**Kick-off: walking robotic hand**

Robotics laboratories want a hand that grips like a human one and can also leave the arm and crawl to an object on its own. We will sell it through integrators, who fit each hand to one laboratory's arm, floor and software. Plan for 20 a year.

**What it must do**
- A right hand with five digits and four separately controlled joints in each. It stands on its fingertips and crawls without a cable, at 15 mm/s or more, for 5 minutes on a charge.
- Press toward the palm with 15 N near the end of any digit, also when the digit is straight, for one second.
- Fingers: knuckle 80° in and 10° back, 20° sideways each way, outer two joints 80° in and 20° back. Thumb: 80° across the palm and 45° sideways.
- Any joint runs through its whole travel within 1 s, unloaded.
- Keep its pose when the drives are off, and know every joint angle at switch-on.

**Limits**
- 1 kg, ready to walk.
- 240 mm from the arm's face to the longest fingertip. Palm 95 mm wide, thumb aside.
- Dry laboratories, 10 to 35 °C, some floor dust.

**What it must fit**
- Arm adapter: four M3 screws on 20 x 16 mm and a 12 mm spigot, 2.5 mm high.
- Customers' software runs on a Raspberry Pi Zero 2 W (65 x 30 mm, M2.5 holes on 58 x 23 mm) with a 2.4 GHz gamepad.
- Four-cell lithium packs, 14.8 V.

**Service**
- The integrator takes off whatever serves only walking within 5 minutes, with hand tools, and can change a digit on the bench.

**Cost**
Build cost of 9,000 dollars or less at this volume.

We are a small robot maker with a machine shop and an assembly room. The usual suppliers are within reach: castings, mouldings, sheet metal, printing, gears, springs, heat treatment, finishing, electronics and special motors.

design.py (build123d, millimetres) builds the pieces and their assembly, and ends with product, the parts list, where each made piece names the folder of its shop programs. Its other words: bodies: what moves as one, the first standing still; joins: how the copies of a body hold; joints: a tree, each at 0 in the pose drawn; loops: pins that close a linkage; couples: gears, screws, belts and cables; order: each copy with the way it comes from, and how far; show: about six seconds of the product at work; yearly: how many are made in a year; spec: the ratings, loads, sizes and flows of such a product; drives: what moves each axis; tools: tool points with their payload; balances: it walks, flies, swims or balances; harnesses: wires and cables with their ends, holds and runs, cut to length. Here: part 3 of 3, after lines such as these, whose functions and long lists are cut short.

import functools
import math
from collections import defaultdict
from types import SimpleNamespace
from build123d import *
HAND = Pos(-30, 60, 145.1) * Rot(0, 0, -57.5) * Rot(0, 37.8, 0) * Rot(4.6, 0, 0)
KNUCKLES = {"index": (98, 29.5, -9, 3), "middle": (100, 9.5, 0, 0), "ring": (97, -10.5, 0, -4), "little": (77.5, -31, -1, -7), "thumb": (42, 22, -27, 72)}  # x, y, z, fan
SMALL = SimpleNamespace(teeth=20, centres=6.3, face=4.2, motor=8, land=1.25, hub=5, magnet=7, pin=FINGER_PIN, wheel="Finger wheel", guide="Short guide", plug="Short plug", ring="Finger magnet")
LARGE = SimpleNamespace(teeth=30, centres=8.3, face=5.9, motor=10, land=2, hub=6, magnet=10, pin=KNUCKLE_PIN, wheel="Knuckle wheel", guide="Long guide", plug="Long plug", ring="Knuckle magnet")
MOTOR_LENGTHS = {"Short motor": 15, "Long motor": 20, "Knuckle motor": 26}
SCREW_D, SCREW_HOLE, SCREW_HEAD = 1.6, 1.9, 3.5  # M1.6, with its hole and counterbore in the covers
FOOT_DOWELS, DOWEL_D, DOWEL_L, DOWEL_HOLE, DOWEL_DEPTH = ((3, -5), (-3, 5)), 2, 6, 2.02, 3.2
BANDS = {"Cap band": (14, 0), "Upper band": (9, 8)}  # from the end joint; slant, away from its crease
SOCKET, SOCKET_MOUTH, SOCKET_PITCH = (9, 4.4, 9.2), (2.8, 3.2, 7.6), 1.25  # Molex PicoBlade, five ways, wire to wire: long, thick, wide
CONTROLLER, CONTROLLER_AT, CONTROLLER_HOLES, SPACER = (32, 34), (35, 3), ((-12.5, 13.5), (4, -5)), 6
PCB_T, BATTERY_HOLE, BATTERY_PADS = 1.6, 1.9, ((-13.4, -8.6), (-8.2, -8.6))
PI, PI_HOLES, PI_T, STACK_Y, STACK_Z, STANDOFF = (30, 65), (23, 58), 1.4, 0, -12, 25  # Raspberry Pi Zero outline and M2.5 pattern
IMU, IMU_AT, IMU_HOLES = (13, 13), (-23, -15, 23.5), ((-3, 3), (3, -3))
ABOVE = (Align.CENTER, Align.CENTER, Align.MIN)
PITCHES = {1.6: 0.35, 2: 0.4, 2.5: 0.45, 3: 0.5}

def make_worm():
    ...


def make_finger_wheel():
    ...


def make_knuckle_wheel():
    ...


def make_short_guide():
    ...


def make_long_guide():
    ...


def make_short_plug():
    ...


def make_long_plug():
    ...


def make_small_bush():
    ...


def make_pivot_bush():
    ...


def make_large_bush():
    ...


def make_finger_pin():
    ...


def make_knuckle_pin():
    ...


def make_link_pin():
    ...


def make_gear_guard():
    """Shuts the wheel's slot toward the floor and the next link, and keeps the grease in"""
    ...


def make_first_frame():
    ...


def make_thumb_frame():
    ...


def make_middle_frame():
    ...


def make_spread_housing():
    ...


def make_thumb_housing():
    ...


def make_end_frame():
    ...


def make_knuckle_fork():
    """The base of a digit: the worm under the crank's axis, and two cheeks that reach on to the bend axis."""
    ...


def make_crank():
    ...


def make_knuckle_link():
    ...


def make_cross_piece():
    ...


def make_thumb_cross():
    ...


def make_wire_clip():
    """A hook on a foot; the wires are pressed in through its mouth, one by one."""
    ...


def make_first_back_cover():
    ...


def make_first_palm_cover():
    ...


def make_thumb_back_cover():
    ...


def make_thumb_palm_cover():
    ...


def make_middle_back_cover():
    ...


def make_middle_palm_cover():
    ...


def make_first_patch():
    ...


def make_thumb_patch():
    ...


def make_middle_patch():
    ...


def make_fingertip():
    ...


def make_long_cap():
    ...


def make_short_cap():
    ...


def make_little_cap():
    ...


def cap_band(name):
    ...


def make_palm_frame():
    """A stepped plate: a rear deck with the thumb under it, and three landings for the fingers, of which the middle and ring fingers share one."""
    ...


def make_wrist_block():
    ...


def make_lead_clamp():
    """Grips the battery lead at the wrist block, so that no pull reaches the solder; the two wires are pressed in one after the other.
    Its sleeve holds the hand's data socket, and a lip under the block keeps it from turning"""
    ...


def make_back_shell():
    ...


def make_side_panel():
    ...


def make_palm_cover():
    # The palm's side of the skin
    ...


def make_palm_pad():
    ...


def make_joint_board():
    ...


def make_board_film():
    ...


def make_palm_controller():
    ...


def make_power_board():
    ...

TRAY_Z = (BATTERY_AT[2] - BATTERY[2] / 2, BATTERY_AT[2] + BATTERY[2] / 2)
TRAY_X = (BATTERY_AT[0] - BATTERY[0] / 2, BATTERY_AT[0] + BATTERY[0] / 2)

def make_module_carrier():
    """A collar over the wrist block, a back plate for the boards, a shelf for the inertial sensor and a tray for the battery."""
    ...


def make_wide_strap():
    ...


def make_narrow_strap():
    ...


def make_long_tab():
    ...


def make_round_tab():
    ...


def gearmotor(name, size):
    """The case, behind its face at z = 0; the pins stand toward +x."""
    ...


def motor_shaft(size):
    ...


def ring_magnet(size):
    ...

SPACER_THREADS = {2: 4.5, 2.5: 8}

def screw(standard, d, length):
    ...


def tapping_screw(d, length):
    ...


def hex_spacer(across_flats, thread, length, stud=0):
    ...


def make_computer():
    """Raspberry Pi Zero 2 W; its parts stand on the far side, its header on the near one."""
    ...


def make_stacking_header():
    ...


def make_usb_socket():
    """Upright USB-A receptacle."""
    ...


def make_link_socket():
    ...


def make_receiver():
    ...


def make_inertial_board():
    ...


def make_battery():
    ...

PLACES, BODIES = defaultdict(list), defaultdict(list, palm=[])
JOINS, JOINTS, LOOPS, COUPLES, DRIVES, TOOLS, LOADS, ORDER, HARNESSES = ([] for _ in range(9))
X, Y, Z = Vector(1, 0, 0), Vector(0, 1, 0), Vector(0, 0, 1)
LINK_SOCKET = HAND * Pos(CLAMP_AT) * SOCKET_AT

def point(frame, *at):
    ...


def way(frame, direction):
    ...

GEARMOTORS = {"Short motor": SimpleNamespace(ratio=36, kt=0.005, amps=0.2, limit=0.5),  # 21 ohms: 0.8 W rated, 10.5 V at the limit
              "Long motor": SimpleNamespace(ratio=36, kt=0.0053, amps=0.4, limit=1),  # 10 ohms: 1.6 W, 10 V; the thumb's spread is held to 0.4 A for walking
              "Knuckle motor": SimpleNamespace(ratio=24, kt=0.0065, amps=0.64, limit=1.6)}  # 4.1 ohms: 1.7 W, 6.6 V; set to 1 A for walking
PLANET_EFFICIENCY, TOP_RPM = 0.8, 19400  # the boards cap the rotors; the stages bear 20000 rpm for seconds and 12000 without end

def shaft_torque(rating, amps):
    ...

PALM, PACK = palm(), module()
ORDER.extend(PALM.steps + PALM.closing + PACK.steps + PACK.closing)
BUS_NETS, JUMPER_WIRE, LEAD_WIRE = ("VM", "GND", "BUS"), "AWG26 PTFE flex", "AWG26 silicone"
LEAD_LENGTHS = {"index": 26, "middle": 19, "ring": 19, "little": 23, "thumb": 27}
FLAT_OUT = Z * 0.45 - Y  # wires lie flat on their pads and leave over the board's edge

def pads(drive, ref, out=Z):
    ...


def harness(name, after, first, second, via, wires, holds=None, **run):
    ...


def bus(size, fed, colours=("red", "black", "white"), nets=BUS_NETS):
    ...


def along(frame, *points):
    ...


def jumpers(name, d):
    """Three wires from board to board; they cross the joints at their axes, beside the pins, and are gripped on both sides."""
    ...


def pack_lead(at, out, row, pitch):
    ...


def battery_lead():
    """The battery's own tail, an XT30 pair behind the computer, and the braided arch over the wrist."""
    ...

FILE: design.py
def monitor_leads():
    """The pack's balance lead, which also serves the charger, and its thermistor."""
    harness("balance lead", PACK.strapped, pack_lead((TRAY_X[0], -23, -37), Y - X, Z, 1.2), {"board": PACK.board, "ref": "J7"}, [60, *along(HAND, (-53, -13, -43), (-39, -2, -49), (-29, 0, -44))],
            [(f"CELL{k}", k + 1, k + 1, f"AWG26 silicone {colour}", 0.01) for k, colour in enumerate(["black"] * 4 + ["red"])])
    harness("thermistor lead", PACK.strapped, pack_lead((-17, -22, TRAY_Z[1]), Y + Z, X, 1), {"board": PACK.board, "ref": "J8"}, [32, *along(HAND, (-19, -15, -19), (-21, -11, -27))],
            [(net, pin, pin, "AWG30 silicone black", 0.01) for pin, net in enumerate(("NTC", "GND"), 1)])


def link_leads():
    """The hand's data socket at the wrist, and the module's tail that plugs into it. The tail is soldered to the power board on the bench."""
    wires = lambda *nets: [(net, pin, pin, f"AWG28 silicone {colour}", amps) for pin, (net, colour, amps) in enumerate(zip(nets, ("red", "black", "white", "white", "black"), (0.3, 0.3, 0.01, 0.01, 0.03)), 1)]
    socket = lambda x, out: {"on": PALM.socket, "at": point(LINK_SOCKET, x, 0, 0), "out": way(LINK_SOCKET, out), "row": way(LINK_SOCKET, Z)}
    harness("link lead", PALM.wired, socket(0, -X) | {"by": "lead", "pitch": SOCKET_PITCH}, {"board": PALM.board, "ref": "J7"},
            [21, *along(HAND, (17, -19.5, -2.5), (24, -20.5, -2))], wires("VLINK", "GND", "TX", "RX", "VSYS"))
    harness("link tail", PACK.board, {"board": PACK.board, "ref": "J1"}, socket(SOCKET[0], X) | {"by": "PicoBlade 5", "after": PACK.wired},
            [60, *along(HAND, (-13, -8, 17), (-10, -17, 21), (-8, -25, 14), (-8, -29, 4), (-5, -27.5, -2))], wires("VIN>VLINK", "GND", "RX>TX", "TX>RX", "VSYS"))


def wiring():
    lead_ways = {"index": ((59, 17, 2), (65, 23, -4)), "middle": ((62, 6, 5),), "ring": ((59, -7, 5),), "little": ((38, -23, 5), (43, -29, 3.5)), "thumb": ((22.4, 0, -15), (21.5, -2, -23), (24, -5.5, -26.3))}
    for k, (name, d) in enumerate(PALM.digits.items(), 1):
        jumpers(name, d)
        harness(f"{name} lead", PALM.wired, {"board": PALM.board, "ref": f"J{k}", "keyed": "plug and socket carry the same number"}, pads(d.drives[0], "J1", FLAT_OUT if name == "thumb" else Z),
                [LEAD_LENGTHS[name], *along(HAND, *lead_ways[name])], bus(LEAD_WIRE, d.drives, nets=(f"VM{k}>VM", "GND", f"BUS{k}>BUS")))
    battery_lead()
    monitor_leads()
    link_leads()
    sensor = {"on": PACK.sensor, "by": "solder", "at": point(HAND * Pos(IMU_AT), -IMU[0] / 2 + 1, -2.5, PCB_T), "out": way(HAND, Z * 0.5 - X), "row": way(HAND, Y), "pitch": 1.27}
    harness("sensor lead", PACK.wired, {"board": PACK.board, "ref": "J4"}, sensor, [50, *along(HAND, (-14, -22, -4), (-26, -23, 8), (-33, -21, 20))],
            [(net, pin, pin, f"AWG30 silicone {colour}", 0.01) for pin, (net, colour) in enumerate((("GND", "black"), ("PI3V3", "red"), ("SDA", "blue"), ("SCL", "black")), 1)])
    test_pads = {"on": PACK.computer, "by": "solder", "at": point(PACK.stack, -10.5, -9, PCB_T + STANDOFF), "out": way(PACK.stack, -Z), "row": way(PACK.stack, X), "pitch": 1.8}
    harness("USB pair", PACK.sensor, {"board": PACK.board, "ref": "J5"}, test_pads, [80, *along(PACK.stack, (-6, 6, 12), (6, 2, 14), (7, -12, 15), (-5, -15, 17))], [("DM", 1, 1, "AWG30 silicone white", 0.01), ("DP", 2, 2, "AWG30 silicone green", 0.01)], cover="twisted")


wiring()


def copies(name, piece):
    return [place * piece for place in PLACES[name]]


if __name__ == "__main__":
    assembly = Compound(children=[
        *copies("Palm frame", make_palm_frame()),  # Palm frame
        *copies("Wrist block", make_wrist_block()),  # Wrist block
        *copies("Back shell", make_back_shell()),  # Back shell
        *copies("Side panel", make_side_panel()),  # Side panel
        *copies("Palm cover", make_palm_cover()),  # Palm cover
        *copies("Palm pad", make_palm_pad()),  # Palm pad
        *copies("Lead clamp", make_lead_clamp()),  # Lead clamp
        *copies("Palm controller", make_palm_controller()),  # Palm controller
        *copies("Knuckle fork", make_knuckle_fork()),  # Knuckle fork
        *copies("Crank", make_crank()),  # Crank
        *copies("Knuckle link", make_knuckle_link()),  # Knuckle link
        *copies("Cross piece", make_cross_piece()),  # Cross piece
        *copies("Thumb cross", make_thumb_cross()),  # Thumb cross
        *copies("Spread housing", make_spread_housing()),  # Spread housing
        *copies("Thumb housing", make_thumb_housing()),  # Thumb housing
        *copies("First frame", make_first_frame()),  # First frame
        *copies("Thumb frame", make_thumb_frame()),  # Thumb frame
        *copies("Middle frame", make_middle_frame()),  # Middle frame
        *copies("End frame", make_end_frame()),  # End frame
        *copies("Worm", make_worm()),  # Worm
        *copies("Finger wheel", make_finger_wheel()),  # Finger wheel
        *copies("Knuckle wheel", make_knuckle_wheel()),  # Knuckle wheel
        *copies("Short guide", make_short_guide()),  # Short guide
        *copies("Long guide", make_long_guide()),  # Long guide
        *copies("Short plug", make_short_plug()),  # Short plug
        *copies("Long plug", make_long_plug()),  # Long plug
        *copies("Small bush", make_small_bush()),  # Small bush
        *copies("Pivot bush", make_pivot_bush()),  # Pivot bush
        *copies("Large bush", make_large_bush()),  # Large bush
        *copies("Finger pin", make_finger_pin()),  # Finger pin
        *copies("Knuckle pin", make_knuckle_pin()),  # Knuckle pin
        *copies("Link pin", make_link_pin()),  # Link pin
        *copies("Gear guard", make_gear_guard()),  # Gear guard
        *copies("Joint board", make_joint_board()),  # Joint board
        *copies("Board film", make_board_film()),  # Board film
        *copies("First back cover", make_first_back_cover()),  # First back cover
        *copies("First palm cover", make_first_palm_cover()),  # First palm cover

        *copies("Thumb back cover", make_thumb_back_cover()),  # Thumb back cover
        *copies("Thumb palm cover", make_thumb_palm_cover()),  # Thumb palm cover
        *copies("Middle back cover", make_middle_back_cover()),  # Middle back cover
        *copies("Middle palm cover", make_middle_palm_cover()),  # Middle palm cover
        *copies("Wire clip", make_wire_clip()),  # Wire clip
        *copies("First patch", make_first_patch()),  # First patch
        *copies("Thumb patch", make_thumb_patch()),  # Thumb patch
        *copies("Middle patch", make_middle_patch()),  # Middle patch
        *copies("Fingertip", make_fingertip()),  # Fingertip
        *copies("Long cap", make_long_cap()),  # Long cap
        *copies("Short cap", make_short_cap()),  # Short cap
        *copies("Little cap", make_little_cap()),  # Little cap
        *copies("Module carrier", make_module_carrier()),  # Module carrier
        *copies("Power board", make_power_board()),  # Power board
        *copies("Long tab", make_long_tab()),  # Long tab
        *copies("Round tab", make_round_tab()),  # Round tab
        *copies("Cap band", cap_band("Cap band")),  # Cap band
        *copies("Upper band", cap_band("Upper band")),  # Upper band
        *copies("Short motor", gearmotor("Short motor", SMALL)),  # Short motor
        *copies("Short motor shaft", motor_shaft(SMALL)),  # Short motor shaft
        *copies("Long motor", gearmotor("Long motor", SMALL)),  # Long motor
        *copies("Long motor shaft", motor_shaft(SMALL)),  # Long motor shaft
        *copies("Knuckle motor", gearmotor("Knuckle motor", LARGE)),  # Knuckle motor
        *copies("Knuckle motor shaft", motor_shaft(LARGE)),  # Knuckle motor shaft
        *copies("Finger magnet", ring_magnet(SMALL)),  # Finger magnet
        *copies("Knuckle magnet", ring_magnet(LARGE)),  # Knuckle magnet
        *copies("Fork dowel", Cylinder(DOWEL_D / 2, DOWEL_L, align=ABOVE)),  # Fork dowel
        *copies("Computer", make_computer()),  # Computer
        *copies("Stacking header", make_stacking_header()),  # Stacking header
        *copies("USB socket", make_usb_socket()),  # USB socket
        *copies("Link socket", make_link_socket()),  # Link socket
        *copies("Receiver", make_receiver()),  # Receiver
        *copies("Inertial board", make_inertial_board()),  # Inertial board
        *copies("Battery", make_battery()),  # Battery
        *copies("Wide strap", make_wide_strap()),  # Wide strap
        *copies("Narrow strap", make_narrow_strap()),  # Narrow strap
        *copies("Lap screw", screw("ISO4762", 1.6, 4)),  # Lap screw
        *copies("Tongue screw", screw("low head", 1.6, 3)),  # Tongue screw
        *copies("Cover screw", screw("ISO4762", 1.6, 3)),  # Cover screw
        *copies("Tip screw", screw("ISO4762", 1.6, 6)),  # Tip screw
        *copies("Fork screw", screw("ISO10642", 2, 6)),  # Fork screw
        *copies("Thumb fork screw", screw("ISO10642", 2, 10)),  # Thumb fork screw
        *copies("Palm screw", screw("ISO4762", 2, 5)),  # Palm screw
        *copies("Wrist bolt", screw("ISO4762", 3, 14)),  # Wrist bolt
        *copies("Collar screw", screw("ISO4762", 3, 6)),  # Collar screw
        *copies("Stack screw", screw("ISO7380", 2.5, 8)),  # Stack screw
        *copies("Shell screw", tapping_screw(2.2, 9.5)),  # Shell screw
        *copies("Sensor screw", tapping_screw(1.7, 5)),  # Sensor screw
        *copies("Stack nut", hex_spacer(5, 2.5, 2)),  # Stack nut
        *copies("Stack spacer", hex_spacer(4.5, 2.5, STANDOFF, 6)),  # Stack spacer
        *copies("Board spacer", hex_spacer(3.5, 2, SPACER, 3)),  # Board spacer
    ])


def made(material, finish, *names, **more):
    return {name: {"folder": name.lower().replace(" ", "_"), "material": material, "finish": finish, **more} for name in names}


def motor_unit(name, size, grams):
    rating = GEARMOTORS[name]
    label = f"brushless geared motor {size.motor} x {MOTOR_LENGTHS[name]} with Hall sensors, 14.8 V {rating.amps} A, {rating.ratio}:1, {shaft_torque(rating, rating.amps):.3f} N m, {TOP_RPM / rating.ratio:.0f} rpm"
    return {name: {"bought": label, "finish": "stainless steel", "material": "steel", "grams": grams}, f"{name} shaft": {"bought": label, "finish": "steel", "material": "steel", "grams": 0.3}}


def spacer_threads(d, length, stud):
    return [{"male": True, "d": d, "pitch": PITCHES[d], "from": [0, 0, 0], "to": [0, 0, -stud]}, {"male": False, "d": d, "pitch": PITCHES[d], "from": [0, 0, length], "to": [0, 0, length - SPACER_THREADS[d]]}]


def stride(seconds, **moves):
    """Angles from the stance, for each digit named: bend, spread, middle joint, end joint."""
    return {"move": {f"{name} {joint}": angle for name, angles in moves.items() for joint, angle in zip(("bend", "spread", "middle joint", "end joint"), angles)}, "seconds": seconds}


# A stride of 50 mm. The centre of mass stays 12 mm or more inside the tips that stand. Seconds, then index, middle, ring and little finger and thumb
REST = (0, 0, 0, 0)
GAIT = (
    (0.4, (6, 9, -3, 1), (-5, 9, 21, 18), (-12, 2, 36, 39), (0, 21, 33, 16), (-9, -20, -16, -18)),  # crouch and lean over the fingers
    (0.3, (6, 8, -3, 6), (-10, 9, 25, 21), (-18, -1, 34, 47), (0, 14, 22, 19), (-21, -7, 12, -19)),  # lift the thumb
    (0.3, (2, 9, 3, 18), (-12, 8, 30, 24), (-17, -3, 30, 53), (0, 9, 17, 24), (-26, 19, 28, -24)),  # land it
    (0.35, (-15, 9, 23, 44), (-18, 0, 32, 25), (-7, -3, 3, 36), (-1, -5, 0, 22), (-29, 39, 59, -25)),  # sway toward the index finger
    (0.3, (-2, 9, 23, 28), (-20, 1, 13, 7), (8, -1, 0, 28), (-2, -5, 1, 18), (-15, 19, 32, -23)),  # lift the middle and little fingers
    (0.3, (8, 9, 27, 14), (3, 3, -8, -21), (11, -3, 8, 36), (-10, 2, -3, 13), (-2, 8, 8, -20)),  # land them
    (0.3, (-8, 9, 21, 17), (10, 3, -8, -18), (-11, -3, 8, 27), (-4, 0, 0, 8), (1, 0, 5, -10)),  # lift the index and ring fingers
    (0.3, REST, REST, REST, REST, REST))  # land them

product = {
    "name": "Walking robotic hand",
    "yearly": 20,  # a research robot, built in small lots
    "pieces": {
        **made("aluminium 6061-T6", "aluminium", "Palm frame"),
        **made("aluminium 7075-T6", "#161517 anodised", "Wrist block"),
        **made("aluminium 7075-T6", "aluminium", "Spread housing", "Thumb housing", "First frame", "Thumb frame", "Middle frame", "End frame", "Crank"),
        **made("stainless steel 303", "stainless steel", "Knuckle fork", "Knuckle link"),
        **made("stainless steel 420", "stainless steel", "Cross piece", "Thumb cross", "Worm", "Finger pin", "Knuckle pin", "Link pin"),
        **made("phosphor bronze", "bronze", "Finger wheel", "Knuckle wheel", "Short guide", "Long guide", "Short plug", "Long plug", "Small bush", "Pivot bush", "Large bush"),
        **made("PET", "white plastic", "Board film"),
        **made("PA12", "#2e2d2f plastic", "Back shell", "Side panel", "Palm cover", "First back cover", "First palm cover", "Thumb back cover", "Thumb palm cover",
               "Middle back cover", "Middle palm cover", "Fingertip", "Gear guard", "Wire clip", "Lead clamp", "Module carrier"),
        **made("aluminium 6063-T6", "#161517 anodised", "First patch", "Thumb patch", "Middle patch"),
        **made("rubber NBR", "#121112 rubber", "Palm pad"),
        **made("fabric", "#f04a34 fabric", "Long tab", "Round tab"),
        **made("FR4", "black plastic", "Joint board", "Palm controller", "Power board"),
        **motor_unit("Short motor", SMALL, 4.6), **motor_unit("Long motor", SMALL, 6.2), **motor_unit("Knuckle motor", LARGE, 12.5),
        "Finger magnet": {"bought": "ring magnet NdFeB N42SH 7x5x0.7, magnetised across", "finish": "nickel", "material": "NdFeB", "grams": 0.1},
        "Knuckle magnet": {"bought": "ring magnet NdFeB N42SH 10x6x0.7, magnetised across", "finish": "nickel", "material": "NdFeB", "grams": 0.27},
        "Fork dowel": {"bought": "ISO2338 2x6"},
        **{name: {"bought": f"finger cot of nitrile-coated nylon knit, cut to {length} mm", "finish": "#48484a fabric", "material": "fabric", "grams": grams}
           for name, length, grams in (("Long cap", 60, 1.9), ("Short cap", 38, 1.1), ("Little cap", 37, 1.1))},
        **dict.fromkeys(BANDS, {"bought": "elastic cord 1.2 mm", "finish": "#dcdcdc rubber", "material": "rubber", "grams": 0.06}),
        "Computer": {"bought": "Raspberry Pi Zero 2 W computer, 5 V 3 W", "finish": "#4f7d45 plastic", "material": "FR4", "grams": 10},
        "Stacking header": {"bought": "board stacking connector 2x5, 2.54 pitch, 25 high", "finish": "black plastic", "material": "PBT", "grams": 2},
        "USB socket": {"bought": "USB-A socket, upright", "finish": "nickel", "material": "steel", "grams": 1.5},
        "Link socket": {"bought": "Molex PicoBlade 51047 socket, 5 ways, with leads", "finish": "black plastic", "material": "PA6", "grams": 0.3},
        "Receiver": {"bought": "2.4 GHz gamepad receiver, USB-A, 5 V", "finish": "black plastic", "material": "ABS", "grams": 2},
        "Inertial board": {"bought": "inertial sensor module ICM-42688, I2C, 3.3 V", "finish": "#14507a plastic", "material": "FR4", "grams": 1},
        "Battery": {"bought": "LiPo battery 4S 14.8 V 380 mAh 90C with XT30 lead, JST XH balance lead and thermistor", "finish": "#2b2d33 plastic", "material": "lithium polymer", "grams": 40},
        "Wide strap": {"bought": "hook-and-loop strap 22 mm", "finish": "#262629 fabric", "material": "fabric", "grams": 1.2},
        "Narrow strap": {"bought": "hook-and-loop strap 13 mm", "finish": "#262629 fabric", "material": "fabric", "grams": 0.7},
        "Lap screw": {"bought": "ISO4762 M1.6x4"},
        "Tongue screw": {"bought": "low-head screw M1.6x3, head 3 x 0.5", "finish": "steel", "material": "steel", "grams": 0.07, "threads": [{"male": True, "d": SCREW_D, "pitch": PITCHES[SCREW_D], "from": [0, 0, 0], "to": [0, 0, -3]}]},
        "Cover screw": {"bought": "ISO4762 M1.6x3"},
        "Tip screw": {"bought": "ISO4762 M1.6x6"},
        "Fork screw": {"bought": "ISO10642 M2x6"},
        "Thumb fork screw": {"bought": "ISO10642 M2x10"},
        "Palm screw": {"bought": "ISO4762 M2x5"},
        "Wrist bolt": {"bought": "ISO4762 M3x14"},
        "Collar screw": {"bought": "ISO4762 M3x6", "finish": "blackened steel"},
        "Stack screw": {"bought": "ISO7380 M2.5x8"},
        "Shell screw": {"bought": "TAPPING 2.2x9.5"},
        "Sensor screw": {"bought": "thread-forming screw 1.7x5 for plastics", "finish": "zinc steel", "material": "steel", "grams": 0.1, "threads": [{"male": True, "d": 1.7, "pitch": -0.64, "from": [0, 0, 0], "to": [0, 0, -5]}]},
        "Stack nut": {"bought": "ISO4032 M2.5"},
        "Stack spacer": {"bought": "nylon hex spacer M2.5x25, male-female", "finish": "#e0c878 plastic", "material": "PA6", "grams": 0.5, "threads": spacer_threads(2.5, STANDOFF, 6)},
        "Board spacer": {"bought": "brass hex spacer M2x6, male-female", "finish": "brass", "material": "brass", "grams": 0.5, "threads": spacer_threads(2, SPACER, 3)},
    },
    "bodies": BODIES, "joins": JOINS, "joints": JOINTS, "loops": LOOPS, "couples": COUPLES, "drives": DRIVES, "tools": TOOLS,
    "harnesses": HARNESSES, "order": ORDER, "balances": True,
    "show": [
        *[stride(seconds, **dict(zip(KNUCKLES, angles))) for seconds, *angles in GAIT * 2],
        stride(0.6, index=(-16, 9, -22, -5)),
        stride(0.6, index=(-16, 2, 38, 4)),
        stride(0.4, index=REST),
    ],
    "spec": {"grams": 818, "volts": 14.8, "loads": LOADS, "mates": [["Wrist block-1", "M3"]]},
}
